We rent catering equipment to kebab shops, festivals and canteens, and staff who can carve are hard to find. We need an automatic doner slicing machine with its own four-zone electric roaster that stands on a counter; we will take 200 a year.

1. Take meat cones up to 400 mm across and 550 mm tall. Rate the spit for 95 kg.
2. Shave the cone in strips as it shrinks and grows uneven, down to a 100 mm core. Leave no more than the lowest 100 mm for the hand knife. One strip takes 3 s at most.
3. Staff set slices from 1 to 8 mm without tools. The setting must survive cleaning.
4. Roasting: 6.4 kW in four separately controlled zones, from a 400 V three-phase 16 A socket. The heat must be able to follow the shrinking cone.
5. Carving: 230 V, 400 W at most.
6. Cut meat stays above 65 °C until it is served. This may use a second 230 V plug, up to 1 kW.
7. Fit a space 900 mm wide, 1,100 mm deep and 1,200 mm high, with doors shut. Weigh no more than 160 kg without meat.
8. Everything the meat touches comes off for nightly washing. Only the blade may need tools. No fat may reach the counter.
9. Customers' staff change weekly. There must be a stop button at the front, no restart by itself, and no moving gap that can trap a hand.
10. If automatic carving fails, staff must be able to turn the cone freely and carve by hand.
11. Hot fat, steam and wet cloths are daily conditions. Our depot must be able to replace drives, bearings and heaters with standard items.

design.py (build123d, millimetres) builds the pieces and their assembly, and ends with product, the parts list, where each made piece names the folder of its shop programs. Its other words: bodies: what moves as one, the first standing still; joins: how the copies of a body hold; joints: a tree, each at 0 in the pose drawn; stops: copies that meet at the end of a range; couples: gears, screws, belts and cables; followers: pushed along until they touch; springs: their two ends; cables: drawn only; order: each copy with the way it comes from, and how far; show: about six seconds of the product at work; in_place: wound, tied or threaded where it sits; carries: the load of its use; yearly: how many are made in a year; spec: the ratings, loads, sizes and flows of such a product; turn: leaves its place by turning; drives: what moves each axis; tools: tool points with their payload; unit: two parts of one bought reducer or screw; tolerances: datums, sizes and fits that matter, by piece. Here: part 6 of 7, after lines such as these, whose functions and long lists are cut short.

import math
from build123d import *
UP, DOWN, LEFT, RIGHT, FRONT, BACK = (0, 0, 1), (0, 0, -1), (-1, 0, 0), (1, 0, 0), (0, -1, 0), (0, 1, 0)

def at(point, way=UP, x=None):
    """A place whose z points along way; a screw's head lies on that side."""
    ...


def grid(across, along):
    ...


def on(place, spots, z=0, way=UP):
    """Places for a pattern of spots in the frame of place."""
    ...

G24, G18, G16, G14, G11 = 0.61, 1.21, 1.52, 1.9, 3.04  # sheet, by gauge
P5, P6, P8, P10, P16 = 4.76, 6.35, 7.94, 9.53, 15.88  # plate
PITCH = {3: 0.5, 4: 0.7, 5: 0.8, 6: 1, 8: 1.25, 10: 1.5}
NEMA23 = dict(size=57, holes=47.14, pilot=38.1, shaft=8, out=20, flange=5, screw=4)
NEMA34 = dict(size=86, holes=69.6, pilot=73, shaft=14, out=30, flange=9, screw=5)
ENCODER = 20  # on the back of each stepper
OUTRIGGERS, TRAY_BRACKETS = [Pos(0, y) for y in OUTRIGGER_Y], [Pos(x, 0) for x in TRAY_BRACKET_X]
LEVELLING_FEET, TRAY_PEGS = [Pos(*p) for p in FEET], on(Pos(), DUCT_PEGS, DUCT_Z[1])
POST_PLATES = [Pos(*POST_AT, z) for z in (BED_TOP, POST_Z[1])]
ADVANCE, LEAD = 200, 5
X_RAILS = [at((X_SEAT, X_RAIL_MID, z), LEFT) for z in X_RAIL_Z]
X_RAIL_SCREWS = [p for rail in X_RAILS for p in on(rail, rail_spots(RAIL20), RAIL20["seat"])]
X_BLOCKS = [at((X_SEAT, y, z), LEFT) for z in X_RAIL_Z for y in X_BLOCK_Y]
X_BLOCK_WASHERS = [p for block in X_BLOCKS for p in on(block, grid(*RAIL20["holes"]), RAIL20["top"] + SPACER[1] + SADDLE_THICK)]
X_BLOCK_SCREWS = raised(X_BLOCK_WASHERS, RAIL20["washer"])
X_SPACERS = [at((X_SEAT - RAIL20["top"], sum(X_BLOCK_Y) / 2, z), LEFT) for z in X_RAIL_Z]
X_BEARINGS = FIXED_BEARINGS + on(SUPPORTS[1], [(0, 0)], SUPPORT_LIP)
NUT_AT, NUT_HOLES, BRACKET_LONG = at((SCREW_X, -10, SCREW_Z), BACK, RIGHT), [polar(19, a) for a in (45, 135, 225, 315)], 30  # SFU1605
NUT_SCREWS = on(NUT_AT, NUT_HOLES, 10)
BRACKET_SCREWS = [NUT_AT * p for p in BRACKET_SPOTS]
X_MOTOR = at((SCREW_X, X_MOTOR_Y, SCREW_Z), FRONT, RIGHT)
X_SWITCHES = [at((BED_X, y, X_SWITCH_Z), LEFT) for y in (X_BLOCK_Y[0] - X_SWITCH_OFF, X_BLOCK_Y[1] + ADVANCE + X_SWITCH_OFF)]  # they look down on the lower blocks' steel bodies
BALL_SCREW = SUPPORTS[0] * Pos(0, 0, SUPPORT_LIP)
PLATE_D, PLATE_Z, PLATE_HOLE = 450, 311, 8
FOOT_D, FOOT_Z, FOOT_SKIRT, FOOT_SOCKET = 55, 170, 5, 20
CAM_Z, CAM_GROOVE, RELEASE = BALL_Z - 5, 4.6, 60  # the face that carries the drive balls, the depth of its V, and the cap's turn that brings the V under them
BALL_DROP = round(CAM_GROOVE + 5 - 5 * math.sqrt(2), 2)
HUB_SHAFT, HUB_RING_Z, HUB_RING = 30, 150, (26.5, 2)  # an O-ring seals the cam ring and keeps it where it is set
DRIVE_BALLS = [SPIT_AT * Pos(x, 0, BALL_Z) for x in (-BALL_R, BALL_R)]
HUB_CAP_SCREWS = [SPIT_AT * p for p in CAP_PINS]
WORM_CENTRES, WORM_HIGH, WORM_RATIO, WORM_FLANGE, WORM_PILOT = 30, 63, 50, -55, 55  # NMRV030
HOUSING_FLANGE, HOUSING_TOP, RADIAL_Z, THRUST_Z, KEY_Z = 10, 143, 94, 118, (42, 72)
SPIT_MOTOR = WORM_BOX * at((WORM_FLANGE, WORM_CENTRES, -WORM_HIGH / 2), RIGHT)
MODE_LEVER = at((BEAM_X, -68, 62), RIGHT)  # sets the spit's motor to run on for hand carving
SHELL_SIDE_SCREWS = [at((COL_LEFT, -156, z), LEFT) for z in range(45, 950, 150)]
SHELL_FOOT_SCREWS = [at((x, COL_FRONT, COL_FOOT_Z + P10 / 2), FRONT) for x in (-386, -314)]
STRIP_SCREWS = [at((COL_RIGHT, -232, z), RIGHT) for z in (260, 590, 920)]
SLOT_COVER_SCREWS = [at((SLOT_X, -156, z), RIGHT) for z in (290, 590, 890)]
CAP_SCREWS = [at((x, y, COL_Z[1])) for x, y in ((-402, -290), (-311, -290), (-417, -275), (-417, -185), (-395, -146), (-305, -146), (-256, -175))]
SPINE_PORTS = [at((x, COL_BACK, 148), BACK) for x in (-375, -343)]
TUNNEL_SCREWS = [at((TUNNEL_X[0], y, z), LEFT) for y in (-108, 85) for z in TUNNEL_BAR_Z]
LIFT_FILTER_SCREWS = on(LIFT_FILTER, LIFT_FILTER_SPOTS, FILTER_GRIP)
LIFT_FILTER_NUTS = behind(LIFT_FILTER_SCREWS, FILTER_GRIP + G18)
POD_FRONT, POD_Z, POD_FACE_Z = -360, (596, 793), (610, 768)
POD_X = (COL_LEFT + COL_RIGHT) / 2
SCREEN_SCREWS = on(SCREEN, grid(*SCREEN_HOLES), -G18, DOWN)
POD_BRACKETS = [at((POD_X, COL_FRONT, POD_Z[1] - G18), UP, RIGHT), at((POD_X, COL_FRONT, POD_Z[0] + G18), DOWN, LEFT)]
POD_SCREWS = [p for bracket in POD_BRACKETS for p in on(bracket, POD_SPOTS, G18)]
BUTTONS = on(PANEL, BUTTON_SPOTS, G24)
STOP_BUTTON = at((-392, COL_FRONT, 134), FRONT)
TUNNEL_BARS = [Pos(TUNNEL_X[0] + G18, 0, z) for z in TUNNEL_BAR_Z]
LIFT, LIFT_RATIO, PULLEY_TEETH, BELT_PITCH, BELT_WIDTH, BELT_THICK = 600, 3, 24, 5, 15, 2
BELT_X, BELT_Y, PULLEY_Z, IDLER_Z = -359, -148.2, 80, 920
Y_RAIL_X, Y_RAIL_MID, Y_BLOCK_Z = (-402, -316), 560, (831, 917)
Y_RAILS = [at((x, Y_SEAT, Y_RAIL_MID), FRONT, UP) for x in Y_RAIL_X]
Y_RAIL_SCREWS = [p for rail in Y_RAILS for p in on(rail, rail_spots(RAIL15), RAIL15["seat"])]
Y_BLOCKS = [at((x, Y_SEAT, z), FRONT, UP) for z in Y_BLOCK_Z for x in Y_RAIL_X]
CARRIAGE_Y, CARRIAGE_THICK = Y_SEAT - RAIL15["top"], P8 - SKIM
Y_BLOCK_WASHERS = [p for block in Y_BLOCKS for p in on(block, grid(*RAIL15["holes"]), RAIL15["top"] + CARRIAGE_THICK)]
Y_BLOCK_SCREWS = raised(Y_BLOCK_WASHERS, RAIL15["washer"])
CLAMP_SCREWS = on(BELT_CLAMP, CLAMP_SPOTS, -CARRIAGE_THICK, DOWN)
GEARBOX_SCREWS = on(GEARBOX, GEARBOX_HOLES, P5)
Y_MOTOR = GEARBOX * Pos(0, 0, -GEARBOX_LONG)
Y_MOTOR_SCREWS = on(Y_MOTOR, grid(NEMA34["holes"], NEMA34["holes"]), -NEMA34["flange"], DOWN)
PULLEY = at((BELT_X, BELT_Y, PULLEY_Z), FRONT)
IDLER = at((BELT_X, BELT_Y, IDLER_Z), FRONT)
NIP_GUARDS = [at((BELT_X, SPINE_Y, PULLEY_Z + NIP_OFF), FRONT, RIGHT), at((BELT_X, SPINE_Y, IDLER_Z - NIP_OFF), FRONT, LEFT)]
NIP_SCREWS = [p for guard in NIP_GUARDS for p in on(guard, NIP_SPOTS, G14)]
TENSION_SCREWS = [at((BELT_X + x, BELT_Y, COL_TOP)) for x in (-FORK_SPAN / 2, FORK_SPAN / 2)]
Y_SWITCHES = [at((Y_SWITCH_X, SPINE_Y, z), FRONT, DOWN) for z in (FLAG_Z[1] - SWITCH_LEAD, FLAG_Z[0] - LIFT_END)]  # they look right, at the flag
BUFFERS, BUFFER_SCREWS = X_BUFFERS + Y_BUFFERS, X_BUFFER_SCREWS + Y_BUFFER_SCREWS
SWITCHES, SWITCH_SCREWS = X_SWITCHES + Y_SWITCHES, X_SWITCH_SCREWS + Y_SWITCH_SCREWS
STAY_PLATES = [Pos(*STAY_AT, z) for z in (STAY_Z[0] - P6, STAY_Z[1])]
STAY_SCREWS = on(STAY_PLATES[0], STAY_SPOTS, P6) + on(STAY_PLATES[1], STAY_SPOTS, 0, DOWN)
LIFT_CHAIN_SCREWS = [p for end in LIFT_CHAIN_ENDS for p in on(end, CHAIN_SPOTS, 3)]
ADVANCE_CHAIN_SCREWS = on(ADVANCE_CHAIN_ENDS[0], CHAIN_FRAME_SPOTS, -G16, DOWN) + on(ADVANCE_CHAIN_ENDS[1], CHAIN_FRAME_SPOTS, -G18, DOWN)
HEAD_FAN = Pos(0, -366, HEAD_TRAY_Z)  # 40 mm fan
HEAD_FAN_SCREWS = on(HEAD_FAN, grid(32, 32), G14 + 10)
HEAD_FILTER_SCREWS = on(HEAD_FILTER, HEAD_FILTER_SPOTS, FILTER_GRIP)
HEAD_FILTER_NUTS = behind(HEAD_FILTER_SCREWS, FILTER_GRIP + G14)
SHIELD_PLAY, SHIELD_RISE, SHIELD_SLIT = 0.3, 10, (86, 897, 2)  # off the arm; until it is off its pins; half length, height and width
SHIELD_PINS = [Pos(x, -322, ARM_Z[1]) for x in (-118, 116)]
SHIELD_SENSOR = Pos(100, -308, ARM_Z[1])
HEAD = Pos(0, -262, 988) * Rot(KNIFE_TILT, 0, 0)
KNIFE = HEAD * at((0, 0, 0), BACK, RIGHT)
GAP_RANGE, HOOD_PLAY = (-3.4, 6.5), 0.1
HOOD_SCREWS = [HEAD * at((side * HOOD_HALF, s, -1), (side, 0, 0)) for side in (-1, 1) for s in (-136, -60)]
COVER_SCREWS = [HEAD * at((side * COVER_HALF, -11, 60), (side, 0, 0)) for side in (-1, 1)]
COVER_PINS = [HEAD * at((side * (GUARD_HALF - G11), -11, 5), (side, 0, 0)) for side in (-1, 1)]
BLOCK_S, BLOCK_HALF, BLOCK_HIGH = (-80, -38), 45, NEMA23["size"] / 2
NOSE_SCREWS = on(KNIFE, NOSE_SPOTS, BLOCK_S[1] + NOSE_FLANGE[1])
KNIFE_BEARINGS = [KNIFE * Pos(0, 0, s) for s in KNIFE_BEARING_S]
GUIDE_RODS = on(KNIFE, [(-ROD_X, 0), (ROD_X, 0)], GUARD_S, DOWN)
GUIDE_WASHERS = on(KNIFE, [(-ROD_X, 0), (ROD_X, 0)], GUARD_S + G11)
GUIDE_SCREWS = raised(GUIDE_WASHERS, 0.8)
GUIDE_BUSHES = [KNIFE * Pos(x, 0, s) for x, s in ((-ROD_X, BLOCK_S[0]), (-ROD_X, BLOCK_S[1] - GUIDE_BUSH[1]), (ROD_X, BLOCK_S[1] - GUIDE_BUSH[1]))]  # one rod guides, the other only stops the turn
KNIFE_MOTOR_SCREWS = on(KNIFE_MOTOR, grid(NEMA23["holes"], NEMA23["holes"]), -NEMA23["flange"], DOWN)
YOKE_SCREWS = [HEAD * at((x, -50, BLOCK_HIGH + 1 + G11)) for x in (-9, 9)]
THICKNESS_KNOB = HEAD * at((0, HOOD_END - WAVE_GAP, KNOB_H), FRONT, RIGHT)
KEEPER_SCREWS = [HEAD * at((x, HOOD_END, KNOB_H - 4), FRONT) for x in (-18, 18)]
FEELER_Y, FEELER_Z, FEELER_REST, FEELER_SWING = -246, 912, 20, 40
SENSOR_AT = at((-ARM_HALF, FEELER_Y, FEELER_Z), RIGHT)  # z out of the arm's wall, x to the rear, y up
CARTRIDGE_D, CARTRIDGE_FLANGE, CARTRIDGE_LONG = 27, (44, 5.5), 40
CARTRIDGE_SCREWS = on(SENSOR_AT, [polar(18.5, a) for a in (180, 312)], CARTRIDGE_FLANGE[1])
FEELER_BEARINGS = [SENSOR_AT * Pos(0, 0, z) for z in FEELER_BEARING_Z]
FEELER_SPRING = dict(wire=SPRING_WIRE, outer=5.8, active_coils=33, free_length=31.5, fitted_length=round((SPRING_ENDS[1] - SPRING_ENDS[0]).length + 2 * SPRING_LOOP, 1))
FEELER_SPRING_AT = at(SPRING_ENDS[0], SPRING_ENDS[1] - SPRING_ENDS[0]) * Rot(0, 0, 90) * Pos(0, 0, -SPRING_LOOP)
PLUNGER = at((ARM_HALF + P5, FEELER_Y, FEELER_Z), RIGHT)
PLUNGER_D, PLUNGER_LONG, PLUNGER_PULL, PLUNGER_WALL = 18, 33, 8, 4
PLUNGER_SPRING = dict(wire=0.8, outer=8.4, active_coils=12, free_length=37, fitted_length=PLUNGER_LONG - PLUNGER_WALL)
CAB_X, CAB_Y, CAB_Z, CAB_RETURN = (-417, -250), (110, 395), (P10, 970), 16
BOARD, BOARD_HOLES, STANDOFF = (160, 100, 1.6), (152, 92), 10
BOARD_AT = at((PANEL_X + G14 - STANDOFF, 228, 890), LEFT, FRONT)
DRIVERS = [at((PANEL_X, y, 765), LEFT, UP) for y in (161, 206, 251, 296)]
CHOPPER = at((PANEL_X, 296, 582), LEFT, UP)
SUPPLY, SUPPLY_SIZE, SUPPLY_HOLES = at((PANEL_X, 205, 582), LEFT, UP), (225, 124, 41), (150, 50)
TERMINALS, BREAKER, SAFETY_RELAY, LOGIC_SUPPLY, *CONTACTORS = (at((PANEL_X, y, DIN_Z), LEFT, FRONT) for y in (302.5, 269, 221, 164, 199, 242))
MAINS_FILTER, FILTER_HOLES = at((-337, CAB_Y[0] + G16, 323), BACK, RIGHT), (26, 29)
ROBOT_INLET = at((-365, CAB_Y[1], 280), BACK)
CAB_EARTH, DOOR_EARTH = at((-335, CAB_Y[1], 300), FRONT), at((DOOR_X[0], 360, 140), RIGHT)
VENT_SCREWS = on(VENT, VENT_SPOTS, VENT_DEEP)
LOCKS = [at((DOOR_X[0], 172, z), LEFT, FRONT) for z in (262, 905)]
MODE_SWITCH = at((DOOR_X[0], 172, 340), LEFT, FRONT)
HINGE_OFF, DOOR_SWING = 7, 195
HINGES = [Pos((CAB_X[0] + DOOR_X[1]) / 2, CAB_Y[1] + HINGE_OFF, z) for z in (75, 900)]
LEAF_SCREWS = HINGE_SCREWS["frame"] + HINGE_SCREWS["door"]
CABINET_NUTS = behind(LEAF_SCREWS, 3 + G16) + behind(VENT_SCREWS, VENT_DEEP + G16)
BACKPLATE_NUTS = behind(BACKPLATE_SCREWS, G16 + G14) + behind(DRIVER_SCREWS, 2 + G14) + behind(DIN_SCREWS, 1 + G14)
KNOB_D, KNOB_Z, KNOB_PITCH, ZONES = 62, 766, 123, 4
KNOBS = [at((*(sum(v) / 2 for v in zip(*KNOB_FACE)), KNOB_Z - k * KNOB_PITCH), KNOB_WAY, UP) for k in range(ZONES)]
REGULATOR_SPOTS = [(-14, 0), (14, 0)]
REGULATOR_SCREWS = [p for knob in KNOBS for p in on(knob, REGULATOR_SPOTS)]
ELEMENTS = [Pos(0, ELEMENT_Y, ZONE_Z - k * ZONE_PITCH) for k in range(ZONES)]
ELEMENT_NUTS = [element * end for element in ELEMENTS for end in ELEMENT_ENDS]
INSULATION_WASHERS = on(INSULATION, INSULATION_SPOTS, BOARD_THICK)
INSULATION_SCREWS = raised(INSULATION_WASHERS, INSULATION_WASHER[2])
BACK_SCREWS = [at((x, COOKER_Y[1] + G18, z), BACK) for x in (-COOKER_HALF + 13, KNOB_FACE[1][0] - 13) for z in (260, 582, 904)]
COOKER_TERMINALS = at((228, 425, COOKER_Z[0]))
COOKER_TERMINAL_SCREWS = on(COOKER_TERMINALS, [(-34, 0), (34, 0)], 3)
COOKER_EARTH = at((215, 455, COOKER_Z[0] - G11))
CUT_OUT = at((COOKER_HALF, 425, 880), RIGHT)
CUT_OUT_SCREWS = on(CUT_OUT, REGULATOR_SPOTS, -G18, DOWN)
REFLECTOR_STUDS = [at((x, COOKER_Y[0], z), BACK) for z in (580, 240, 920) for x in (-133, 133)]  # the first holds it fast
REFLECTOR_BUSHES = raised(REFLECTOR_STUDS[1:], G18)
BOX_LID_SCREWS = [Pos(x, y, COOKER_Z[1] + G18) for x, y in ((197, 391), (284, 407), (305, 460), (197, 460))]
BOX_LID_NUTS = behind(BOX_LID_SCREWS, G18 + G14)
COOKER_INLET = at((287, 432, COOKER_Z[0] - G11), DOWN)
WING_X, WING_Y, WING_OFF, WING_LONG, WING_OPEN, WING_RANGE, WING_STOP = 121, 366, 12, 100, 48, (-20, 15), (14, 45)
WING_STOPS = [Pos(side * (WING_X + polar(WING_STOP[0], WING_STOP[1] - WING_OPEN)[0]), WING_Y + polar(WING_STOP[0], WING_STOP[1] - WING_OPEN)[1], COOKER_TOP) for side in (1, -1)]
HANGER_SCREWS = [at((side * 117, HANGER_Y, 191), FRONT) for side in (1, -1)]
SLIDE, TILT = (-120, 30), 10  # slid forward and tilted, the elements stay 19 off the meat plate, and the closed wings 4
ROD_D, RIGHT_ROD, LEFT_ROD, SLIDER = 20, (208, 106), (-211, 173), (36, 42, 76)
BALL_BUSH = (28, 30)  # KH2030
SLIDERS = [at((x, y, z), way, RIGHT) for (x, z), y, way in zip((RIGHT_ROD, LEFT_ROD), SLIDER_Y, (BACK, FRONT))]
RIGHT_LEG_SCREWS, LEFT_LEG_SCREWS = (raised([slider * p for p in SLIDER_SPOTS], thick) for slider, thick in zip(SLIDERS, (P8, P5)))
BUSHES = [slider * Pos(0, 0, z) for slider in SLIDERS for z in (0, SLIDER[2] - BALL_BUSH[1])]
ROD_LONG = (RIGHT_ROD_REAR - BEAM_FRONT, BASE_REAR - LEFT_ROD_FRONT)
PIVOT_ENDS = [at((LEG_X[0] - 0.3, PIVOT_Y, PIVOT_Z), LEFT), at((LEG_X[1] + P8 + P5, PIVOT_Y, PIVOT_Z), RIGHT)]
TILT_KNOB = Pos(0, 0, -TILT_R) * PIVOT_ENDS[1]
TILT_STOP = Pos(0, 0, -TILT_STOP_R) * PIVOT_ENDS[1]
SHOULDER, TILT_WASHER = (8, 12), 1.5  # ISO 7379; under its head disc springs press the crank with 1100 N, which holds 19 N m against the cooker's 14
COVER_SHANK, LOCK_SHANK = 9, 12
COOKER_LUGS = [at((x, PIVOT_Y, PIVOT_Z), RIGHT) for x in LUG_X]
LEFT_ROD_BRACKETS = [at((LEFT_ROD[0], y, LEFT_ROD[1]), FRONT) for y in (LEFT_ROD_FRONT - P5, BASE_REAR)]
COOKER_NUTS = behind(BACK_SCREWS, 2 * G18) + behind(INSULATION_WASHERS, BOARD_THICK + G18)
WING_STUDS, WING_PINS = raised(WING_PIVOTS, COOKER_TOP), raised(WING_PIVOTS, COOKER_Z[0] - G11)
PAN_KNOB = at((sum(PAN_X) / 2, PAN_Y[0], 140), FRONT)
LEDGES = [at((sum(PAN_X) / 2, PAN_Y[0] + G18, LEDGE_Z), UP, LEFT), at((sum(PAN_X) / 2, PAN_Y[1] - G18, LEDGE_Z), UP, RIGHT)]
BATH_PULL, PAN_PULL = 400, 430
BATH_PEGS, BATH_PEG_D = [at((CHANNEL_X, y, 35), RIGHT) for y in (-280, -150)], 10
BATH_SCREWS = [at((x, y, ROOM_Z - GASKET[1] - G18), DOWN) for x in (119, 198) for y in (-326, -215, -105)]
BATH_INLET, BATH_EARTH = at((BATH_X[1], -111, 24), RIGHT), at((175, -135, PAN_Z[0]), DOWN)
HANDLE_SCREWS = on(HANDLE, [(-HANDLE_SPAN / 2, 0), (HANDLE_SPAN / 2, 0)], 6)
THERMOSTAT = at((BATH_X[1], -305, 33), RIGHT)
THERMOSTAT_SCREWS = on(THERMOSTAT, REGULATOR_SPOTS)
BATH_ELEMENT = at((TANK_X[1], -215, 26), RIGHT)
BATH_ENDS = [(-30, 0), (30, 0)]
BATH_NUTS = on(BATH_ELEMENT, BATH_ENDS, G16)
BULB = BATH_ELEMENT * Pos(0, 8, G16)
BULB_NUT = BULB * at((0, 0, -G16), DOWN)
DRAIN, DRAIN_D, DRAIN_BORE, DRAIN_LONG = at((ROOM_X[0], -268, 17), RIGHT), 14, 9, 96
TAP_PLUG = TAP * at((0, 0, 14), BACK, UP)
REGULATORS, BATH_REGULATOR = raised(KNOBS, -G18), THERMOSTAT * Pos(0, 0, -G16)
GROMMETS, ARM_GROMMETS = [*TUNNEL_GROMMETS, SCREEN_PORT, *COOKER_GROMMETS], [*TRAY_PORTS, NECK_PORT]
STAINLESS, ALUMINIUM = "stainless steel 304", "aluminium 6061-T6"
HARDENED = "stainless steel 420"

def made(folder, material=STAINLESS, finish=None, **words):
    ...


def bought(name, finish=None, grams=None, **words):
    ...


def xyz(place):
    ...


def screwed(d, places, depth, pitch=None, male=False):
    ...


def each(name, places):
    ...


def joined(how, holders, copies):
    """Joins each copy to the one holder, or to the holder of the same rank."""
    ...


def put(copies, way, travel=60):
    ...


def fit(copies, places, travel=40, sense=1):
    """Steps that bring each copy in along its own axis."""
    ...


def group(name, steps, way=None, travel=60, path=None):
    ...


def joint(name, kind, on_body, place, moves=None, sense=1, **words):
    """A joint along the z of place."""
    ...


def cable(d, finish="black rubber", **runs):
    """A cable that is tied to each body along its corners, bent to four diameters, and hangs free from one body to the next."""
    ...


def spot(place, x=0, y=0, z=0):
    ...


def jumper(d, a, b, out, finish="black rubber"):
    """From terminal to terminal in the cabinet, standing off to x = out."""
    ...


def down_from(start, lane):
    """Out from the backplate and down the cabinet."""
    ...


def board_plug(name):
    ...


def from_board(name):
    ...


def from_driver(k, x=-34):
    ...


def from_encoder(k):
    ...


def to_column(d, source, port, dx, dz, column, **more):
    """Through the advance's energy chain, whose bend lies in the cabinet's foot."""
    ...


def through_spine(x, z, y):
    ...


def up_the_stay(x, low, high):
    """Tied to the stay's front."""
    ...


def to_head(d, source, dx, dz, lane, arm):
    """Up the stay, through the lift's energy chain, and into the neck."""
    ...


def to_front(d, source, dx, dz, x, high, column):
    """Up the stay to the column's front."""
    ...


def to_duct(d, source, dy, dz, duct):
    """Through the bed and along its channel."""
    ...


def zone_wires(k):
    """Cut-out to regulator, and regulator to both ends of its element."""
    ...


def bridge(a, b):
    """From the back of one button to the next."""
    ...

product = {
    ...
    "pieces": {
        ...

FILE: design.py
        "Wing pin": bought("self-clinching pin 5 x 12", HARDENED, 2),
        "Wing stop pin": bought("self-clinching pin 4 x 6", HARDENED, 0.6),
        "Wing washer": bought("DIN137 M5", STAINLESS),
        "Wing nut": bought("all-metal lock nut ISO 7042 M5", STAINLESS, 1.3, threads=screwed(5, [Pos(0, 0, 5.1)], 5.1)),
        "Hanger screw": bought("ISO7380 M6x6", STAINLESS),
        **{name: bought(f"linear shaft 20 h6 x {long}, hardened stainless, both ends tapped M6", STAINLESS, round(2.42 * long), threads=screwed(6, [at((0, 0, 0), DOWN), Pos(0, 0, long)], 14))
           for name, long in zip(("Long rod", "Short rod"), ROD_LONG)},
        "Rod screw": bought("ISO7380 M6x16", STAINLESS),
        "Slider": made("slider", ALUMINIUM, threads=screwed(5, [at((0, -SLIDER[1] / 2, SLIDER[2] / 2), FRONT)], (SLIDER[1] - BALL_BUSH[0]) / 2)),
        "Slider bush": bought("linear ball bushing KH2030, 20 x 28 x 30, sealed", STAINLESS, 33),
        "Right leg": made("right_leg", threads=screwed(8, [TILT_KNOB * Pos(0, 0, -P5)], P8) + screwed(6, [TILT_STOP * Pos(0, 0, -P5)], P8)),
        "Left leg": made("left_leg"),
        "Right leg screw": bought("ISO4762 M5x16", STAINLESS),
        "Left leg screw": bought("ISO7380 M5x12", STAINLESS),
        "Slide lock": made("slide_lock", threads=screwed(5, [Pos(0, 0, -1.5)], LOCK_SHANK - 1.5, male=True)),
        "Tilt crank": made("tilt_crank"),
        "Tilt knob": made("tilt_knob", threads=screwed(8, [Pos(0, 0, -2)], 10, male=True)),
        "Tilt washer": bought("bronze thrust washer 8 x 18 x 1.5", "phosphor bronze", 2.6),
        "Tilt spring": bought("stack of six disc springs DIN 2093 A 16, stainless, 7.5 long when free", STAINLESS, 6),
        "Tilt stop": bought("shoulder screw ISO 7379, 8 x 12, M6, stainless", STAINLESS, 12, threads=screwed(6, [Pos(0, 0, -SHOULDER[1])], 11, male=True)),
        "Pivot washer": bought("extra large washer ISO 7094 M8, stainless", STAINLESS, 13),
        "Pivot screw": bought("ISO4762 M8x12", STAINLESS),
        # grommets
        "Grommet": bought("silicone grommet for a 20 hole in 1.2 sheet", "black rubber", 1, material="silicone"),
        "Arm grommet": bought("silicone grommet for a 20 hole in 2 sheet", "black rubber", 1, material="silicone"),
        "Channel grommet": bought("silicone grommet for a 20 hole in 3 sheet", "black rubber", 1, material="silicone"),
        "Bed grommet": bought("silicone grommet for a 20 hole in 9.5 plate", "black rubber", 2, material="silicone"),
        "Spine grommet": bought("silicone grommet for a 25 hole in 5 plate", "black rubber", 2, material="silicone"),
        # pan, trays and water bath
        "Pan": made("pan"),
        "Pan knob": made("pan_knob"),
        "Pan lug": made("pan_lug"),
        "Pan rail": made("pan_rail"),
        "Pan guide": made("pan_guide"),
        "Ledge": made("ledge"),
        "Left lid": made("left_lid"),
        "Right lid": made("right_lid"),
        "Sieve": made("sieve"),
        "Drip tray": made("drip_tray"),
        "Tray collar": made("tray_collar"),
        "Bath case": made("bath_case"),
        "Bath tank": made("bath_tank"),
        "Bath tank end": made("bath_tank_end"),
        "Bath bulkhead": made("bath_bulkhead"),
        "Bath frame": made("bath_frame"),
        "Bath gasket": made("bath_gasket", "silicone", "black rubber"),
        "Bath cover": made("bath_cover"),
        "Bath screw": bought("ISO7380 M4x6", STAINLESS),
        "Drain pipe": made("drain_pipe", threads=screwed(10, [Pos(0, 0, DRAIN_LONG)], 9, 1)),
        "Tap body": bought("drain cock M10 x 1, bore 5.5, stainless", STAINLESS, 26, threads=screwed(10, [Pos()], 7, 1, male=True)),
        "Tap plug": bought("drain cock M10 x 1, bore 5.5, stainless", STAINLESS, 8),
        "Bath inlet": bought("panel plug M16, keyed, two poles and earth, 230 V 10 A", "black plastic", 15, threads=screwed(16, [Pos()], 14, 1.5, male=True)),
        "Bath inlet nut": bought("lock nut M16 x 1.5", "brass C360", 4, threads=screwed(16, [Pos(0, 0, 4)], 4, 1.5)),
        "Handle": bought("bow handle, 110 between centres, M6", "black plastic", 70),
        "Handle screw": bought("ISO4762 M6x12", STAINLESS),
        "Handle nut": bought("CLINCH M6", HARDENED),
        "Thermostat": bought("thermostat 30 to 90 C, 230 V 16 A, with a cut-out", "black plastic", 70, threads=screwed(4, on(Pos(), REGULATOR_SPOTS), 7)),
        "Thermostat shaft": bought("thermostat 30 to 90 C, 230 V 16 A, with a cut-out", STAINLESS, 10),
        "Thermostat bulb": bought("capillary bulb 6 x 40 with a sealing gland M10 x 1", STAINLESS, 18, threads=screwed(10, [Pos()], 8, 1, male=True)),
        "Thermostat seal": bought("shaft sealing ring 6 x 9, silicone", "black rubber", 0.1, material="silicone"),
        "Bath knob": bought("control knob 44 mm for a 6 mm flatted shaft", "black plastic", 18),
        "Thermostat screw": bought("ISO7380 M4x6", STAINLESS),
        "Bath element": bought("immersion heating element 230 V 640 W with sealing glands", STAINLESS, 170, threads=screwed(10, on(Pos(), BATH_ENDS, 10), 10, 1, male=True)),
        "Bath nut": bought("ISO4035 M10x1", STAINLESS),
    },
    "bodies": {
        "base": ["Bed-1"],
        "column": [*each("Advance block", X_BLOCKS), *each("Block spacer", X_SPACERS), *each("Advance block washer", X_BLOCK_WASHERS),
            *each("Advance block screw", X_BLOCK_SCREWS), "Ball nut-1", "Nut bracket-1", *each("Ball nut screw", NUT_SCREWS), *each("Nut bracket screw", BRACKET_SCREWS),
            "Buffer-3", "Buffer-4", "Buffer screw-3", "Buffer screw-4", "Limit switch-3", "Limit switch-4", *each("Switch screw", SWITCH_SCREWS)[4:], "Carriage plate-1",
            "Spine-1", "Column foot-1", "Column head-1", "Buffer lug-1", *each("Tunnel bar", TUNNEL_BARS), "Tunnel cover-1", *each("Tunnel screw", TUNNEL_SCREWS),
            "Lift filter-1", *each("Lift filter screw", LIFT_FILTER_SCREWS), "Column shell-1", *each("Shell screw", SHELL_SIDE_SCREWS + SHELL_FOOT_SCREWS), "Slot strip-1",
            *each("Strip screw", STRIP_SCREWS), *each("Strip nut", STRIP_SCREWS), "Slot cover-1", *each("Slot cover screw", SLOT_COVER_SCREWS), "Column cap-1",
            *each("Column cap screw", CAP_SCREWS), "Vent plug-1", "Pod-1", *each("Pod bracket", POD_BRACKETS), *each("Pod screw", POD_SCREWS),
            *each("Pod nut", POD_SCREWS), "Screen frame-1", "Touchscreen-1", *each("Screen screw", SCREEN_SCREWS), "Button panel-1", "Red button-1", "Yellow button-1",
            "Green button-1", "Amber button-1", *each("Orange button", BUTTONS[4:]), *each("Button nut", BUTTONS), "Stop plate-1", "Stop button-1", "Stop contacts-1",
            *each("Lift rail", Y_RAILS), *each("Lift rail screw", Y_RAIL_SCREWS), "Planetary case-1", *each("Gearbox screw", GEARBOX_SCREWS), "Lift motor-1",
            *each("Lift motor screw", Y_MOTOR_SCREWS), "Idler hub-1", "Idler fork-1", "Idler pin-1", *each("Tension screw", TENSION_SCREWS),
            *each("Tension nut", TENSION_SCREWS), "Belt-1", *each("Nip guard", NIP_GUARDS), *each("Nip guard screw", NIP_SCREWS), *each("Grommet", GROMMETS)[:4],
            *each("Spine grommet", SPINE_PORTS), *each("Lift filter nut", LIFT_FILTER_NUTS), "Column stay-1", *each("Stay plate", STAY_PLATES), *each("Stay screw", STAY_SCREWS),
            "Chain guide-1", "Lift chain end-1", *each("Lift chain screw", LIFT_CHAIN_SCREWS)[:2], "Advance chain end-2", *each("Advance chain screw", ADVANCE_CHAIN_SCREWS)[2:]],
        "ball screw": [*each("Screw bearing inner", X_BEARINGS), "Ball screw-1", "Shaft lock nut-1", "Coupling-1", "Advance rotor-1"],
        "spit rotor": ["Worm-1", "Spit rotor-1"],
        "spit": ["Worm wheel-1", "Spit bearing inner-1", "Thrust washer-1", "Drive hub-1", "Hub ring-1", "Key-1", "Centre ball-1", "Spit foot-1", "Spit bar-1", "Spit tip-1", "Meat plate-1", "Meat-1"],
        "spit release": ["Hub cap-1", "Cam ring-1", *each("Hub cap screw", HUB_CAP_SCREWS)],
        "drive ball 1": ["Drive ball-1"],
        "drive ball 2": ["Drive ball-2"],
        "arm": [*each("Lift block", Y_BLOCKS), *each("Lift block washer", Y_BLOCK_WASHERS), *each("Lift block screw", Y_BLOCK_SCREWS), "Belt clamp-1",
            *each("Belt clamp screw", CLAMP_SCREWS), "Lift plate-1", "Switch flag-1", "Neck-1", "Arm floor-1", "Arm roof-1", "Arm end roof-1", "Arm front wall-1",
            "Arm back wall-1", "Cheek-1", "Head tray-1", "Knife guard-1", *each("Cover pin", COVER_PINS), "Head fan-1", "Head filter-1",
            *each("Head fan screw", HEAD_FAN_SCREWS), "Hood-1", "Hood end-1", *each("Hood screw", HOOD_SCREWS), *each("Hood nut", HOOD_SCREWS), "Blade cover-1",
            *each("Cover screw", COVER_SCREWS), *each("Shield pin", SHIELD_PINS), "Shield sensor-1", *each("Guide rod", GUIDE_RODS),
            *each("Guide rod washer", GUIDE_WASHERS), *each("Guide rod screw", GUIDE_SCREWS), "Knob washer-1", "Keeper-1", *each("Keeper screw", KEEPER_SCREWS), *each("Keeper nut", KEEPER_SCREWS),
            "Sensor cartridge-1", *each("Cartridge screw", CARTRIDGE_SCREWS), *each("Cartridge nut", CARTRIDGE_SCREWS), *each("Feeler bearing outer", FEELER_BEARINGS),
            "Angle sensor-1", "Feeler stop pin-1", "Anchor pin-1", "Feeler spring-1", "Plunger body-1", "Plunger spring-1", *each("Arm grommet", ARM_GROMMETS),
            "Head sill-1", *each("Head filter screw", HEAD_FILTER_SCREWS), *each("Head filter nut", HEAD_FILTER_NUTS), "Wiper-1", "Feeler seal-1", "Lift chain end-2",
            *each("Lift chain screw", LIFT_CHAIN_SCREWS)[2:]],
        "shield": ["Splash shield-1"],
        "lift rotor": ["Planetary input-1", "Lift rotor-1"],
        "pulley": ["Planetary output-1", "Pulley-1", "Pulley set screw-1"],
        "idler": ["Idler wheel-1"],
        "cutter": ["Spindle block-1", *each("Knife bearing outer", KNIFE_BEARINGS), "Bearing spacer-1", "Knife seal-1", "Knife motor-1",
            *each("Knife motor screw", KNIFE_MOTOR_SCREWS), "Yoke-1", *each("Yoke screw", YOKE_SCREWS), "Yoke nut-1", *each("Guide bush", GUIDE_BUSHES),
            "Knife housing-1", *each("Knife housing screw", NOSE_SCREWS)],
        "knife": [*each("Knife bearing inner", KNIFE_BEARINGS), "Knife spindle-1", "Knife rotor-1", "Knife circlip-1", "Knife coupling-1", "Blade-1", "Blade screw-1"],
        "thickness knob": ["Thickness knob-1"],
        "feeler": ["Feeler bar-1", "Driving ear-1", "Plunger ear-1", *each("Feeler bearing inner", FEELER_BEARINGS), "Feeler shaft-1", "Feeler crank-1", "Magnet-1",
            "Crank pin-1", "Feeler circlip-1"],
        "plunger": ["Plunger pin-1", "Ball knob-1"],
        "cooker": ["Cooker inlet-1", "Inlet nut-2", "Earth stud-4", "Earth nut-4", "Cooker front-1", "Knob box-1", "Cooker top-1", "Cooker floor-1",
            *each("Cooker lug", COOKER_LUGS), "Cross bar-1", "Reflector-1", "Element comb-1", *each("Reflector stud", REFLECTOR_STUDS),
            *each("Reflector nut", REFLECTOR_STUDS), *each("Element", ELEMENTS), *each("Element nut", ELEMENT_NUTS), "Insulation-1",
            *each("Insulation washer", INSULATION_WASHERS), *each("Insulation screw", INSULATION_SCREWS), *each("Cooker nut", COOKER_NUTS), "Cooker back-1", *each("Back screw", BACK_SCREWS),
            *each("Regulator", REGULATORS), *each("Regulator screw", REGULATOR_SCREWS), "Cooker terminals-1", *each("Terminal screw", COOKER_TERMINAL_SCREWS), "Cut-out-1",
            *each("Cut-out screw", CUT_OUT_SCREWS), *each("Wing stud", WING_STUDS), *each("Wing pin", WING_PINS), *each("Wing stop pin", WING_STOPS),
            *each("Wing washer", WING_STUDS), *each("Wing nut", WING_STUDS), *each("Hanger screw", HANGER_SCREWS), "Tilt crank-1", *each("Pivot washer", PIVOT_ENDS),
            *each("Pivot screw", PIVOT_ENDS), *each("Grommet", GROMMETS)[4:], *each("Reflector bush", REFLECTOR_BUSHES), "Knob box lid-1", *each("Knob box screw", BOX_LID_SCREWS),
            *each("Knob box nut", BOX_LID_NUTS), "Cover loop-1"],
        "door": ["Earth stud-2", "Earth nut-2", "Door-1", *each("Door leaf", HINGES), *each("Hinge screw", LEAF_SCREWS)[4:], *each("Cabinet nut", CABINET_NUTS)[4:],
            "Vent hood-1", "Door filter-1", *each("Vent screw", VENT_SCREWS), *each("Lock body", LOCKS), *each("Lock nut", LOCKS), "Mode switch-1", "Selector nut-2"],
        "bath": ["Earth stud-3", "Earth nut-3", "Bath case-1", "Bath tank-1", "Bath tank end-1", "Bath cover-1", *each("Bath screw", BATH_SCREWS), "Bath bulkhead-1", "Bath frame-1", "Bath gasket-1",
            "Bath inlet-1", "Bath inlet nut-1", "Handle-1", *each("Handle screw", HANDLE_SCREWS), *each("Handle nut", HANDLE_SCREWS), "Thermostat-1",
            *each("Thermostat screw", THERMOSTAT_SCREWS), "Bath element-1", *each("Bath nut", BATH_NUTS + [BULB_NUT]), "Thermostat bulb-1", "Thermostat seal-1", "Drain pipe-1",
            "Tap body-1", "Pan guide-1"],
        "tap": ["Tap plug-1"],
        "lower lock": ["Lock barrel-1", "Lock cam-1", "Cam screw-1"],
        "upper lock": ["Lock barrel-2", "Lock cam-2", "Cam screw-2"],
        "zone 1": ["Regulator shaft-1", "Zone knob-1"],
        "zone 2": ["Regulator shaft-2", "Zone knob-2"],
        "zone 3": ["Regulator shaft-3", "Zone knob-3"],
        "zone 4": ["Regulator shaft-4", "Zone knob-4"],
        "right wing": ["Right wing-1"],
        "left wing": ["Left wing-1"],
        "cooker carriage": [*each("Slider", SLIDERS), *each("Slider bush", BUSHES), "Right leg-1", "Left leg-1", *each("Right leg screw", RIGHT_LEG_SCREWS),
            *each("Left leg screw", LEFT_LEG_SCREWS), "Slide lock-1", "Tilt knob-1", "Tilt washer-1", "Tilt spring-1", "Tilt stop-1"],
        "pan": ["Pan-1", "Pan knob-1", "Pan lug-1", *each("Ledge", LEDGES), "Left lid-1", "Right lid-1", "Sieve-1"],
        "bath knob": ["Thermostat shaft-1", "Bath knob-1"],
    },
    "joins": [
        # TIG welds; the brackets of the pod and the ledges of the pan are spot welded
        *joined("weld", ["Sole-1"], ["Bed-1", *each("Outrigger", OUTRIGGERS)]),
        *joined("weld", ["Bed-1"], ["Bed channel-1", "Stop lug-1", "Motor plate-1", "Post plate-1"]),
        *joined("weld", ["Bed channel-1"], ["Drive duct-1", "Rear beam-1", "Pan rail-1", *each("Left rod bracket", LEFT_ROD_BRACKETS), *each("Bath peg", BATH_PEGS)]),
        *joined("weld", ["Drive duct-1"], ["Duct end-1", *each("Tray peg", TRAY_PEGS)]),
        *joined("weld", ["Side beam-1"], ["Duct end-1", "Rear beam-1", "Front rod bracket-1", "Rear rod bracket-1", "Foot boss-2"]),
        *joined("weld", ["Front rod bracket-1"], ["Foot boss-1"]),
        *joined("weld", ["Rear beam-1"], [*each("Tray bracket", TRAY_BRACKETS)]),
        *joined("weld", ["Post-1"], [*each("Post plate", POST_PLATES)]),
        *joined("weld", ["Spit bar-1"], ["Spit foot-1", "Spit tip-1"]),
        *joined("weld", ["Spit arm-1"], ["Socket sleeve-1"]),
        *joined("weld", ["Spine-1"], ["Carriage plate-1", "Column foot-1", "Column head-1", "Buffer lug-1", *each("Tunnel bar", TUNNEL_BARS)]),
        *joined("weld", ["Carriage plate-1"], ["Column foot-1"]),
        *joined("weld", ["Column stay-1"], [*each("Stay plate", STAY_PLATES), "Chain guide-1"]),
        *joined("weld", ["Column shell-1"], [*each("Pod bracket", POD_BRACKETS)]),
        *joined("weld", ["Neck-1"], ["Lift plate-1", "Arm back wall-1"]),
        *joined("weld", ["Lift plate-1"], ["Switch flag-1"]),
        *joined("weld", ["Arm floor-1"], ["Arm front wall-1", "Arm back wall-1", "Cheek-1"]),
        *joined("weld", ["Arm back wall-1"], ["Arm roof-1", "Arm end roof-1", "Head tray-1", "Head sill-1"]),
        *joined("weld", ["Arm front wall-1"], ["Arm roof-1", "Arm end roof-1", "Head tray-1"]),
        *joined("weld", ["Head tray-1"], ["Knife guard-1", "Head sill-1"]),
        *joined("weld", ["Arm roof-1", "Arm end roof-1"], [*each("Shield pin", SHIELD_PINS)]),
        *joined("weld", ["Hood-1"], ["Hood end-1"]),
        *joined("weld", ["Feeler bar-1"], ["Driving ear-1", "Plunger ear-1"]),
        *joined("weld", ["Feeler shaft-1"], ["Feeler crank-1"]),
        *joined("weld", ["Cabinet shell-1"], ["Cabinet top-1", "Cabinet floor-1", "Chain bracket-1"]),
        *joined("weld", ["Cooker front-1"], ["Knob box-1", "Cooker top-1", "Cooker floor-1", "Cover loop-1"]),
        *joined("weld", ["Knob box-1"], ["Cooker top-1", "Cooker floor-1"]),
        *joined("weld", ["Cooker floor-1"], [*each("Cooker lug", COOKER_LUGS)]),
        *joined("weld", ["Cross bar-1"], [*each("Cooker lug", COOKER_LUGS)]),
        *joined("weld", ["Reflector-1"], ["Element comb-1"]),
        *joined("weld", ["Pan-1"], ["Pan knob-1", "Pan lug-1", *each("Ledge", LEDGES)]),
        *joined("weld", ["Drip tray-1"], ["Tray collar-1"]),
        *joined("weld", ["Bath case-1"], ["Bath tank-1", "Bath tank end-1", "Bath bulkhead-1", "Bath frame-1", "Drain pipe-1", "Pan guide-1"]),
        *joined("weld", ["Bath bulkhead-1"], ["Bath tank-1", "Bath frame-1", "Drain pipe-1"]),
        *joined("weld", ["Bath tank-1"], ["Bath tank end-1"]),
        # bearings, seals, bushes and pins; seals and the ball screw's journals are sold oversize and drawn nominal
        *joined("press", ["Side beam-1", "Bath case-1"], ["Beam plug-1", "Thermostat seal-1"]),
        *joined("press", ["Ball screw-1"], [*each("Screw bearing inner", X_BEARINGS)]),
        *joined("press", ["Bearing block-1", "Bearing block-1", "Bearing block-2"], [*each("Screw bearing outer", X_BEARINGS)]),
        *joined("press", ["Spit housing-1"], ["Spit bearing outer-1", "Thrust seat-1", "Spit seal-1"]),
        *joined("press", ["Drive hub-1"], ["Spit bearing inner-1", "Key-1"]),
        *joined("press", ["Worm-1"], ["Spit rotor-1"]),  # a flatted shaft in a slip fit; the worm's own bearings hold it
        *joined("press", ["Socket pin-1"], ["Tip bush-1"]),
        *joined("press", ["Idler hub-1"], ["Idler pin-1"]),
        *joined("press", ["Knife housing-1"], [*each("Knife bearing outer", KNIFE_BEARINGS), "Knife seal-1"]),
        *joined("press", ["Spindle block-1"], [*each("Guide bush", GUIDE_BUSHES)]),
        *joined("press", ["Knife spindle-1"], [*each("Knife bearing inner", KNIFE_BEARINGS)]),
        *joined("press", ["Knife guard-1"], [*each("Cover pin", COVER_PINS)]),
        *joined("press", ["Sensor cartridge-1"], [*each("Feeler bearing outer", FEELER_BEARINGS), "Feeler seal-1", "Feeler stop pin-1"]),
        *joined("press", ["Feeler shaft-1"], [*each("Feeler bearing inner", FEELER_BEARINGS)]),
        *joined("press", ["Feeler crank-1"], ["Crank pin-1"]),
        *joined("press", ["Arm back wall-1"], ["Anchor pin-1"]),
        *joined("press", [*each("Slider", SLIDERS)], [*each("Slider bush", BUSHES)]),
        *joined("press", [*each("Regulator shaft", REGULATORS), "Thermostat shaft-1"], [*each("Zone knob", REGULATORS), "Bath knob-1"]),  # pushed onto a flat, with a spring clip
        *joined("press", ["Yoke-1"], ["Yoke nut-1"]),
        *joined("press", ["Slot strip-1"], [*each("Strip nut", STRIP_SCREWS)]),
        *joined("press", ["Tunnel cover-1"], [*each("Lift filter nut", LIFT_FILTER_NUTS)]),
        *joined("press", [*each("Pod bracket", POD_BRACKETS)], [*each("Pod nut", POD_SCREWS)]),
        *joined("press", ["Head tray-1"], [*each("Hood nut", HOOD_SCREWS), *each("Head filter nut", HEAD_FILTER_NUTS)]),
        *joined("press", ["Arm back wall-1"], [*each("Cartridge nut", CARTRIDGE_SCREWS)]),
        *joined("press", ["Keeper-1"], [*each("Keeper nut", KEEPER_SCREWS)]),
        *joined("press", ["Backplate-1"], [*each("Standoff", on(BOARD_AT, grid(*BOARD_HOLES), -STANDOFF)), *each("Backplate nut", BACKPLATE_NUTS)]),
        *joined("press", ["Cabinet shell-1"], [*each("Cabinet nut", CABINET_NUTS)[:4], "Earth stud-1"]),
        *joined("press", ["Door-1"], [*each("Cabinet nut", CABINET_NUTS)[4:], "Earth stud-2"]),
        *joined("press", ["Cooker front-1"], [*each("Cooker nut", COOKER_NUTS)[:3], *each("Reflector stud", REFLECTOR_STUDS)]),
        *joined("press", ["Knob box-1"], [*each("Cooker nut", COOKER_NUTS)[3:6]]),
        *joined("press", ["Reflector-1"], [*each("Cooker nut", COOKER_NUTS)[6:]]),
        *joined("press", ["Cooker top-1"], [*each("Wing stud", WING_STUDS), *each("Wing stop pin", WING_STOPS), *each("Knob box nut", BOX_LID_NUTS)]),
        *joined("press", ["Cooker floor-1"], [*each("Wing pin", WING_PINS), "Earth stud-4"]),
        *joined("press", ["Bath case-1"], [*each("Handle nut", HANDLE_SCREWS), "Earth stud-3"]),
        # clamped, clipped on, bonded or laid in
        *joined("clamp", ["Coupling-1"], ["Ball screw-1", "Advance rotor-1"]),
        *joined("clamp", ["Knife coupling-1"], ["Knife spindle-1", "Knife rotor-1"]),
        *joined("snap", ["Knife spindle-1", "Feeler shaft-1"], ["Knife circlip-1", "Feeler circlip-1"]),
        *joined("clamp", ["Planetary input-1"], ["Lift rotor-1"]),
        *joined("clamp", ["Mounting rail-1"], ["Terminals-1", "Breaker-1", *each("Contactor", CONTACTORS), "Safety relay-1", "Logic supply-1"]),  # their own clips
        *joined("glue", ["Feeler shaft-1", "Sensor cartridge-1", "Pod-1"], ["Magnet-1", "Angle sensor-1", "Screen frame-1"]),
        *joined("rests", ["Drive hub-1"], ["Centre ball-1"]),
        *joined("rests", ["Centre ball-1", "Spit foot-1", "Meat plate-1"], ["Spit foot-1", "Meat plate-1", "Meat-1"]),
        *(["Drip tray-1", rest, "rests"] for rest in [*each("Tray peg", TRAY_PEGS), *each("Tray bracket", TRAY_BRACKETS)]),
        *joined("rests", ["Pan-1"], ["Sieve-1"]),
        *joined("rests", ["Idler fork-1"], ["Idler pin-1"]),  # the belt draws it into its hooks
        *([lid, ledge, "rests"] for lid in ["Left lid-1", "Right lid-1"] for ledge in [*each("Ledge", LEDGES)]),
    ],
    "joints": [
        joint("advance", "slide", "base", NUT_AT, "column", range=[0, ADVANCE]),
        joint("ball screw", "hinge", "base", BALL_SCREW),
        joint("lift", "slide", "column", Pos(BELT_X, CARRIAGE_Y, sum(Y_BLOCK_Z) / 2), "arm", range=[-LIFT, 0]),
        joint("pulley", "hinge", "column", PULLEY),
        joint("lift rotor", "hinge", "column", Y_MOTOR),
        joint("idler", "hinge", "column", IDLER),
        joint("shield", "slide", "arm", SHIELD_PINS[0], range=[0, SHIELD_RISE - 3], lifts_off=True),
        joint("thickness", "slide", "arm", KNIFE * Pos(0, 0, sum(BLOCK_S) / 2), "cutter", range=list(GAP_RANGE)),
        joint("thickness knob", "hinge", "arm", THICKNESS_KNOB, range=[360 * gap / PITCH[6] for gap in GAP_RANGE], holds_by=["Knob washer-1", "Thickness knob-1"]),
        joint("knife", "hinge", "cutter", KNIFE),
        joint("feeler", "hinge", "arm", SENSOR_AT, range=[-FEELER_SWING, 0]),
        joint("plunger", "slide", "arm", PLUNGER, range=[0, PLUNGER_PULL]),
        joint("spit", "hinge", "base", Pos(0, 0, THRUST_Z)),
        joint("spit rotor", "hinge", "base", SPIT_MOTOR),
        joint("spit release", "hinge", "spit", Pos(0, 0, HUB_RING_Z), range=[0, RELEASE], holds_by=["Hub ring-1", "Cam ring-1"]),
        *(joint(f"drive ball {k + 1}", "slide", "spit", ball, range=[-BALL_DROP, 0]) for k, ball in enumerate(DRIVE_BALLS)),
        joint("cooker slide", "slide", "base", SLIDERS[0], "cooker carriage", range=list(SLIDE), holds_by=["Slide lock-1", "Long rod-1"]),
        joint("cooker tilt", "hinge", "cooker carriage", PIVOT_ENDS[1], "cooker", range=[0, TILT], holds_by=["Tilt knob-1", "Tilt crank-1"]),
        joint("right wing", "hinge", "cooker", WING_STUDS[0], range=list(WING_RANGE), holds_by=["Wing washer-1", "Right wing-1"]),
        joint("left wing", "hinge", "cooker", WING_STUDS[1], sense=-1, range=list(WING_RANGE), holds_by=["Wing washer-2", "Left wing-1"]),
        *(joint(f"zone {k + 1}", "hinge", "cooker", knob, holds_by=[f"Regulator-{k + 1}", f"Regulator shaft-{k + 1}"]) for k, knob in enumerate(KNOBS)),
        # the bath slides on the table off its pegs once the pan is out
        joint("bath", "slide", "base", BATH_PEGS[0], range=[0, BATH_PULL], after={"pan": PAN_PULL}, comes_out=True),
        joint("pan", "slide", "bath", PAN_KNOB, range=[0, PAN_PULL], comes_out=True),
        joint("bath knob", "hinge", "bath", THERMOSTAT, holds_by=["Thermostat-1", "Thermostat shaft-1"]),
        joint("tap", "hinge", "bath", TAP_PLUG, holds_by=["Tap body-1", "Tap plug-1"]),
        joint("door", "hinge", "base", HINGES[0], sense=-1, range=[0, DOOR_SWING], after={"lower lock": 90, "upper lock": 90}, lifts_off=True, holds_by="hand"),
        *(joint(name, "hinge", "door", LOCKS[k], holds_by=[f"Lock body-{k + 1}", f"Lock barrel-{k + 1}"]) for k, name in enumerate(("lower lock", "upper lock"))),
    ],

    "stops": [
        {"joint": "advance", "at": 0, "between": ["Block spacer-1", "Buffer-1"]},
        {"joint": "advance", "at": ADVANCE, "between": ["Block spacer-1", "Buffer-2"]},
        {"joint": "lift", "at": -LIFT, "between": ["Neck-1", "Buffer-3"]},
        {"joint": "lift", "at": 0, "between": ["Neck-1", "Buffer-4"]},
        {"joint": "shield", "at": 0, "between": ["Splash shield-1", "Shield pin-1"]},
        {"joint": "thickness", "at": GAP_RANGE[0], "between": ["Yoke nut-1", "Thickness knob-1"]},
        {"joint": "thickness", "at": GAP_RANGE[1], "between": ["Spindle block-1", "Guide rod-1"]},
        *({"joint": "feeler", "at": end, "between": ["Feeler crank-1", "Feeler stop pin-1"]} for end in (-FEELER_SWING, 0)),
        {"joint": "plunger", "at": 0, "between": ["Ball knob-1", "Plunger body-1"]},
        {"joint": "plunger", "at": PLUNGER_PULL, "between": ["Plunger pin-1", "Plunger body-1"]},
        *({"joint": "spit release", "at": end, "between": ["Hub cap-1", "Drive ball-1"]} for end in (0, RELEASE)),
        {"joint": "cooker slide", "at": SLIDE[0], "between": ["Slider-2", "Left rod bracket-1"]},
        {"joint": "cooker slide", "at": SLIDE[1], "between": ["Slider-1", "Rear rod bracket-1"]},
        *({"joint": "cooker tilt", "at": end, "between": ["Tilt crank-1", "Tilt stop-1"]} for end in (0, TILT)),
        {"joint": "bath", "at": 0, "between": ["Bath case-1", "Bath peg-1"]},
        {"joint": "pan", "at": 0, "between": ["Pan-1", "Pan guide-1"]},
        *({"joint": f"{side} wing", "at": end, "between": [f"{side.title()} wing-1", f"Wing stop pin-{k + 1}"]} for k, side in enumerate(("right", "left")) for end in WING_RANGE),
    ],
    "couples": [
        {"follows": "ball screw", "drive": "advance", "ratio": -360 / LEAD, "between": ["Ball screw-1", "Ball nut-1"], "unit": True},
        {"follows": "pulley", "drive": "lift", "ratio": 360 / (PULLEY_TEETH * BELT_PITCH), "between": ["Pulley-1", "Belt clamp-1"], "belt": "Belt-1"},  # the clamp rides on the belt's right run
        {"follows": "idler", "drive": "pulley", "between": ["Idler wheel-1", "Pulley-1"], "belt": "Belt-1"},
        {"follows": "lift rotor", "drive": "pulley", "ratio": LIFT_RATIO, "between": ["Planetary input-1", "Planetary output-1"], "unit": True},
        {"follows": "spit rotor", "drive": "spit", "ratio": WORM_RATIO, "between": ["Worm-1", "Worm wheel-1"], "unit": True},
        {"follows": "thickness", "drive": "thickness knob", "ratio": PITCH[6] / 360, "between": ["Yoke nut-1", "Thickness knob-1"]},
    ],
    "followers": [{"joint": f"drive ball {k + 1}", "between": [ball, "Cam ring-1"], "toward": -1} for k, ball in enumerate(each("Drive ball", DRIVE_BALLS))],
    "springs": [
        {"copy": "Feeler spring-1", "from": ["arm", xyz(FEELER_SPRING_AT)], "to": ["feeler", xyz(FEELER_SPRING_AT * Pos(0, 0, FEELER_SPRING["fitted_length"]))]},
        {"copy": "Plunger spring-1", "from": ["plunger", xyz(PLUNGER)], "to": ["arm", xyz(PLUNGER * Pos(0, 0, PLUNGER_SPRING["fitted_length"]))]},
    ],
    # at the joint; the steppers are rated at about half of their holding torque or less, for speed
    "drives": [
        {"joint": "advance", "by": ["Advance motor-1", "Advance rotor-1"], "rated": 400, "peak": 900, "speed": 60},
        {"joint": "lift", "by": ["Lift motor-1", "Lift rotor-1"], "rated": 300, "peak": 500, "speed": 250, "brake": True},
        {"joint": "knife", "by": ["Knife motor-1", "Knife rotor-1"], "rated": 0.4, "peak": 0.8, "speed": 18000},
        {"joint": "spit", "by": ["Spit motor-1", "Spit rotor-1"], "rated": 17, "peak": 25, "speed": 60},
    ],
    "tools": [{"on": "Blade-1", "at": xyz(KNIFE), "payload_kg": 2},  # the push of the cut
              {"on": "Spit foot-1", "at": [0, 0, PLATE_Z - FOOT_SOCKET], "payload_kg": 95}],  # the meat
    # 230 V, 400 W in use: inlet, terminals, 6 A breaker and filter; then the logic supply, and through two contactors in series the motor supply.
    # 48 V, 12.5 A from the motor supply, against 10.5 A with all four drives at their peak: closed-loop drivers for advance (4 A), lift (5 A) and spit (3 A), each with
    # a motor and an encoder cable, and the knife driver (3.5 A, 7 A at its peak, with the Hall cores in its cable). The chopper takes up what the drives give back.
    # 24 V, 2.5 A from the logic supply to the main board, which feeds screen, buttons, mode switches, four limit switches, shield sensor, safety relay and both fans.
    # Each driver's ready contact goes to the board; the lift's also lies in the brake's line, so the brake falls in when that driver faults or loses its supply.
    # Both contacts of the stop button go to the safety relay. At once it disables the drivers, which brakes the knife, and drops the brake; after 0.5 s it drops
    # both contactors. It starts again only on the green button, and only if both have opened. 5 V, 0.2 A from the board's regulator: controller, step signals and angle sensor.
    # Bath, 230 V 2.8 A: own inlet, thermostat with cut-out, element. Cooker, 400 V 3N 14 A: own inlet, terminals, cut-out, four regulators, four elements.
    # Each of the two hangs on a fused site circuit with a residual-current breaker. Cabinet, door, bath and cooker each have an earth stud; column and head carry 48 V at most.
    "cables": [
        cable(7, base=[spot(ROBOT_INLET, z=-24), (-365, 330, 280), (-365, 310, 385), spot(TERMINALS, -8, -20, 0.7 * 44)]),
        cable(3, "green rubber", base=[spot(TERMINALS, -12, -28, 20), (-286, 314, 340), (-335, 350, 300), spot(CAB_EARTH, z=16)]),
        jumper(5, spot(TERMINALS, 0, 22, 0.7 * 44), spot(BREAKER, 0, 33, 0.7 * 72), -362),
        cable(5, base=[spot(BREAKER, 0, -42, 30), (-296, 269, 315), (-326, 200, 315), spot(MAINS_FILTER, 11, 8, 32)]),
        cable(5, base=[spot(MAINS_FILTER, 0, -12, 32), (-337, 170, 335), (-296, 181, 335), spot(LOGIC_SUPPLY, -17, -45, 30)]),
        cable(5, base=[spot(MAINS_FILTER, -11, 0, 32), (-348, 199, 323), (-300, 199, 323), spot(CONTACTORS[0], 0, -42, 34)]),
        jumper(4, spot(CONTACTORS[0], 0, 34, 0.7 * 66), spot(CONTACTORS[1], 0, 34, 0.7 * 66), -384),
        cable(5, base=[spot(CONTACTORS[1], 0, 42, 10), spot(SUPPLY, -SUPPLY_SIZE[0] / 2, 37, 10)]),
        *(jumper(4, spot(SUPPLY, -104, 36 - 14 * k, 16), spot(driver, -12, 0, 76), -368, "red rubber") for k, driver in enumerate([*DRIVERS, CHOPPER])),
        jumper(4, spot(LOGIC_SUPPLY, 0, 36, 0.7 * 58), board_plug("supply"), -396, "red rubber"),
        jumper(4, board_plug("stop"), spot(SAFETY_RELAY, 5, 42, 70), -400),
        jumper(3, board_plug("contactor"), spot(SAFETY_RELAY, -5, 42, 70), -380),
        *(jumper(3, spot(SAFETY_RELAY, 7 * side, -42, 70), spot(contactor, 0, -34, 0.7 * 66), -360) for side, contactor in zip((1, -1), CONTACTORS)),
        *(jumper(3, spot(SAFETY_RELAY, 7.5 - 5 * k, 34, 70), spot(driver, 39, 0, 76), -392, "grey rubber") for k, driver in enumerate(DRIVERS)),
        *(jumper(4, board_plug(name + " driver"), spot(driver, 27, 0, 76), -368, "grey rubber") for name, driver in zip(("advance", "lift", "spit", "knife"), DRIVERS)),
        cable(3, base=[board_plug("cabinet fan"), (-350, 160, 890), (-350, 330, 912), (-350, CAB_Y[1] - G16 - 25, 916)]),
        cable(3, base=[*from_board("mode switch")[:2], (-388, 170, 560), (-388, 365, 500), (-400, 365, 440)], door=[(-424, 360, 380), (-424, 345, 340), (-385, 230, 340), (-385, 172, 340), spot(MODE_SWITCH, z=-32)]),
        cable(3, "green rubber", base=[spot(TERMINALS, -8, -28, 26), (-300, 310, 345), (-388, 370, 330), (-400, 370, 300)], door=[(-424, 365, 250), (-428, 360, 200), spot(DOOR_EARTH, 0, 2.5, 9)]),  # down the door's inside, clear of the energy chain
        # advance and spit
        cable(6, base=[*from_driver(0), (-275, 345, 250), spot(X_MOTOR, -12, NEMA23["size"] / 2, -53)]),
        cable(4, base=[*from_encoder(0), (-270, 378, 250), spot(X_MOTOR, -6, 19.5, -76 - ENCODER / 2)]),
        cable(3, base=[*from_board("advance home"), (-284, 244, 250), (-284, 244, 80), (-256, 225, 80), (-256, -210, 80), (-246, -232, 80), spot(X_SWITCHES[0], 14, 1.5, 5)]),
        cable(3, base=[*from_board("advance end"), (-290, 240, 250), (-290, 240, 84), (-246, 240, 84), spot(X_SWITCHES[1], 14, -2.5, 5)]),
        to_duct(5, from_driver(2), 3, 2, [(-100, -37, 58), spot(SPIT_MOTOR, -NEMA23["size"] / 2, 0, -45)]),
        to_duct(4, from_encoder(2), -3.5, 1.5, [(-160, WORM_CENTRES, 57), spot(SPIT_MOTOR, z=-56 - ENCODER)]),
        to_duct(3, from_board("mode lever"), 0, -4, [(-100, -68, 52), (120, -68, 62), spot(MODE_LEVER, z=-32)]),
        # bath
        cable(4, "white rubber", bath=[spot(BATH_INLET, -2, 0, -24), (160, -113, 24), (160, -165, 46), (175, -230, 46), (175, THERMOSTAT.position.Y + 22, 46)]),
        cable(3, "green rubber", bath=[spot(BATH_INLET, 2, 3, -24), (158, -109, 27), (158, -135, 22), (175, -135, 22), spot(BATH_EARTH, z=16)]),
        *(cable(3, "white rubber", bath=[(180 + 8 * k, THERMOSTAT.position.Y + 22, 34), (180 + 8 * k, tip.Y, 34), (155, tip.Y, tip.Z), tip]) for k, tip in enumerate(spot(BATH_ELEMENT, *end, 22) for end in BATH_ENDS)),
        cable(1.5, STAINLESS, bath=[spot(BULB, z=6), (145, BULB.position.Y, 34), (145, THERMOSTAT.position.Y, 44), spot(BATH_REGULATOR, 0, 11, -40)]),  # the capillary
        # column
        to_column(6, from_driver(1), 2, 3, -1, [(-335, 15, 162), (-335, 15, PULLEY_Z + NEMA34["size"] / 2)]),
        to_column(4, from_encoder(1), 2, 3, 4.5, [(-335, 70, 167), (-350, 88, 150), (-350, 88, PULLEY_Z + 33.8)]),
        to_column(3, from_board("brake"), 2, -2, -5, [(BELT_X, 60, 155), (BELT_X, 60, PULLEY_Z + 35)]),
        to_column(3, from_board("lift home"), 2, -5, -1.5, [*through_spine(-336, 151, -153), (-310, -153, 151), (-296.5, -138, 178), (-296.5, -138, 880), (-285, -140, 905), spot(Y_SWITCHES[0], 14, 0, 5)]),
        to_column(3, from_board("lift end"), 2, -2.5, 3.5, [*through_spine(-335, 145, -156), (-308, -156, 145), (-296.5, -141.5, 175), (-296.5, -141.5, 285), (-287, -141, 305), spot(Y_SWITCHES[1], 14, -2, 6)]),
        to_front(5, from_board("screen"), 3, 3, -402, 610, [(POD_X, -275, 650), (POD_X, POD_FRONT + 28, 650)]),
        to_front(5, from_board("buttons"), -3, -2.5, -408, 770, [spot(BUTTONS[5], 2, z=-47), spot(BUTTONS[5], 2, z=-20)]),
        *(bridge(BUTTONS[a], BUTTONS[b]) for a, b in ((4, 5), (2, 4), (0, 2), (0, 1), (3, 1), (3, 5))),
        to_column(4, down_from(spot(SAFETY_RELAY, 0, -34, 70), -376)[:2], 1, 2, -4.5, [*through_spine(-344.5, 141, -170), (-344.5, -280, 134), spot(STOP_BUTTON, 15, 0, -22)]),
        cable(3, column=[spot(BUTTONS[2], 0, -3, -20), spot(BUTTONS[2], 0, -3, -44), *up_the_stay(-414, 810, 230), (-402, -280, 190), spot(STOP_BUTTON, -10, 20, -22)]),  # reset
        # head
        to_head(5, from_driver(3), -2, 3, -5.5, [(-160, -300, 924), (-100, -314, 925), (-8, -314, 925), spot(HEAD, -8, -96, -NEMA23["size"] / 2)]),
        to_head(3, from_board("feeler"), 3, -1, -1, [(-200, FEELER_Y, FEELER_Z), spot(SENSOR_AT, z=-CARTRIDGE_LONG - 8)]),
        to_head(3, from_board("head fan"), -3.5, -3, 2.5, [(-160, -306, 918), (-100, -315, 918.5), (-34, -315, 918.5), (-34, -366, 907), spot(HEAD_FAN, -20, 0, 7)]),
        to_head(3, from_board("shield"), 1, -5, 6, [(-160, -294, 916), (-100, -308, 920), (66, -308, 920), (82, -308, 906), (100, -308, 906), spot(SHIELD_SENSOR, z=-20)]),
        # cooker
        cable(5, "white glass fibre", cooker=[spot(COOKER_INLET, z=-24), (287, 432, 275), (246, 425, 275), spot(COOKER_TERMINALS, 18, 0, 22)]),
        cable(3, "green glass fibre", cooker=[spot(COOKER_TERMINALS, -13, 0, 22), (215, 425, 262), (215, 455, 262), spot(COOKER_EARTH, z=16)]),
        cable(5, "white glass fibre", cooker=[spot(COOKER_TERMINALS, -23, 0, 22), (205, 425, 290), (197, 415, 400), spot(CUT_OUT, -10, -15, 14)]),
        *(wire for k in range(ZONES) for wire in zone_wires(k)),
    ],
    "order": [
        # base weldment
        {"put": ["Sole-1"]}, put(["Bed-1"], UP), put([*each("Outrigger", OUTRIGGERS)], LEFT), put(["Bed channel-1"], RIGHT), put(["Stop lug-1", "Motor plate-1"], LEFT),
        put(["Drive duct-1", "Rear beam-1", "Pan rail-1", *each("Bath peg", BATH_PEGS)], RIGHT), put(["Duct end-1"], RIGHT), put(["Side beam-1"], RIGHT),
        put(["Front rod bracket-1", "Rear rod bracket-1", *each("Left rod bracket", LEFT_ROD_BRACKETS), *each("Tray peg", TRAY_PEGS), *each("Tray bracket", TRAY_BRACKETS), "Post plate-1"], UP), put([*each("Foot boss", LEVELLING_FEET)], DOWN, 80),
        put(["Post-1"], UP), put(["Post plate-2"], UP), put(["Beam plug-1"], BACK),
        *group("feet", [{"put": ["Levelling foot-1"]}, put(["Foot nut-1"], UP, 70)], DOWN),
        *group("rear foot", [{"put": ["Levelling foot-2"]}, put(["Foot nut-2"], UP, 70)], DOWN),
        # advance axis
        put([*each("Advance rail", X_RAILS), "Limit switch-1", "Limit switch-2"], LEFT), *fit(each("Advance rail screw", X_RAIL_SCREWS), X_RAIL_SCREWS), *fit(each("Switch screw", SWITCH_SCREWS)[:4], SWITCH_SCREWS[:4]),
        put(["Advance block-2", "Advance block-4"], FRONT, 340), put(["Advance block-1", "Advance block-3"], FRONT, 140),
        put(["Buffer-2"], LEFT), *fit(["Buffer screw-2"], BUFFER_SCREWS[1:2]),
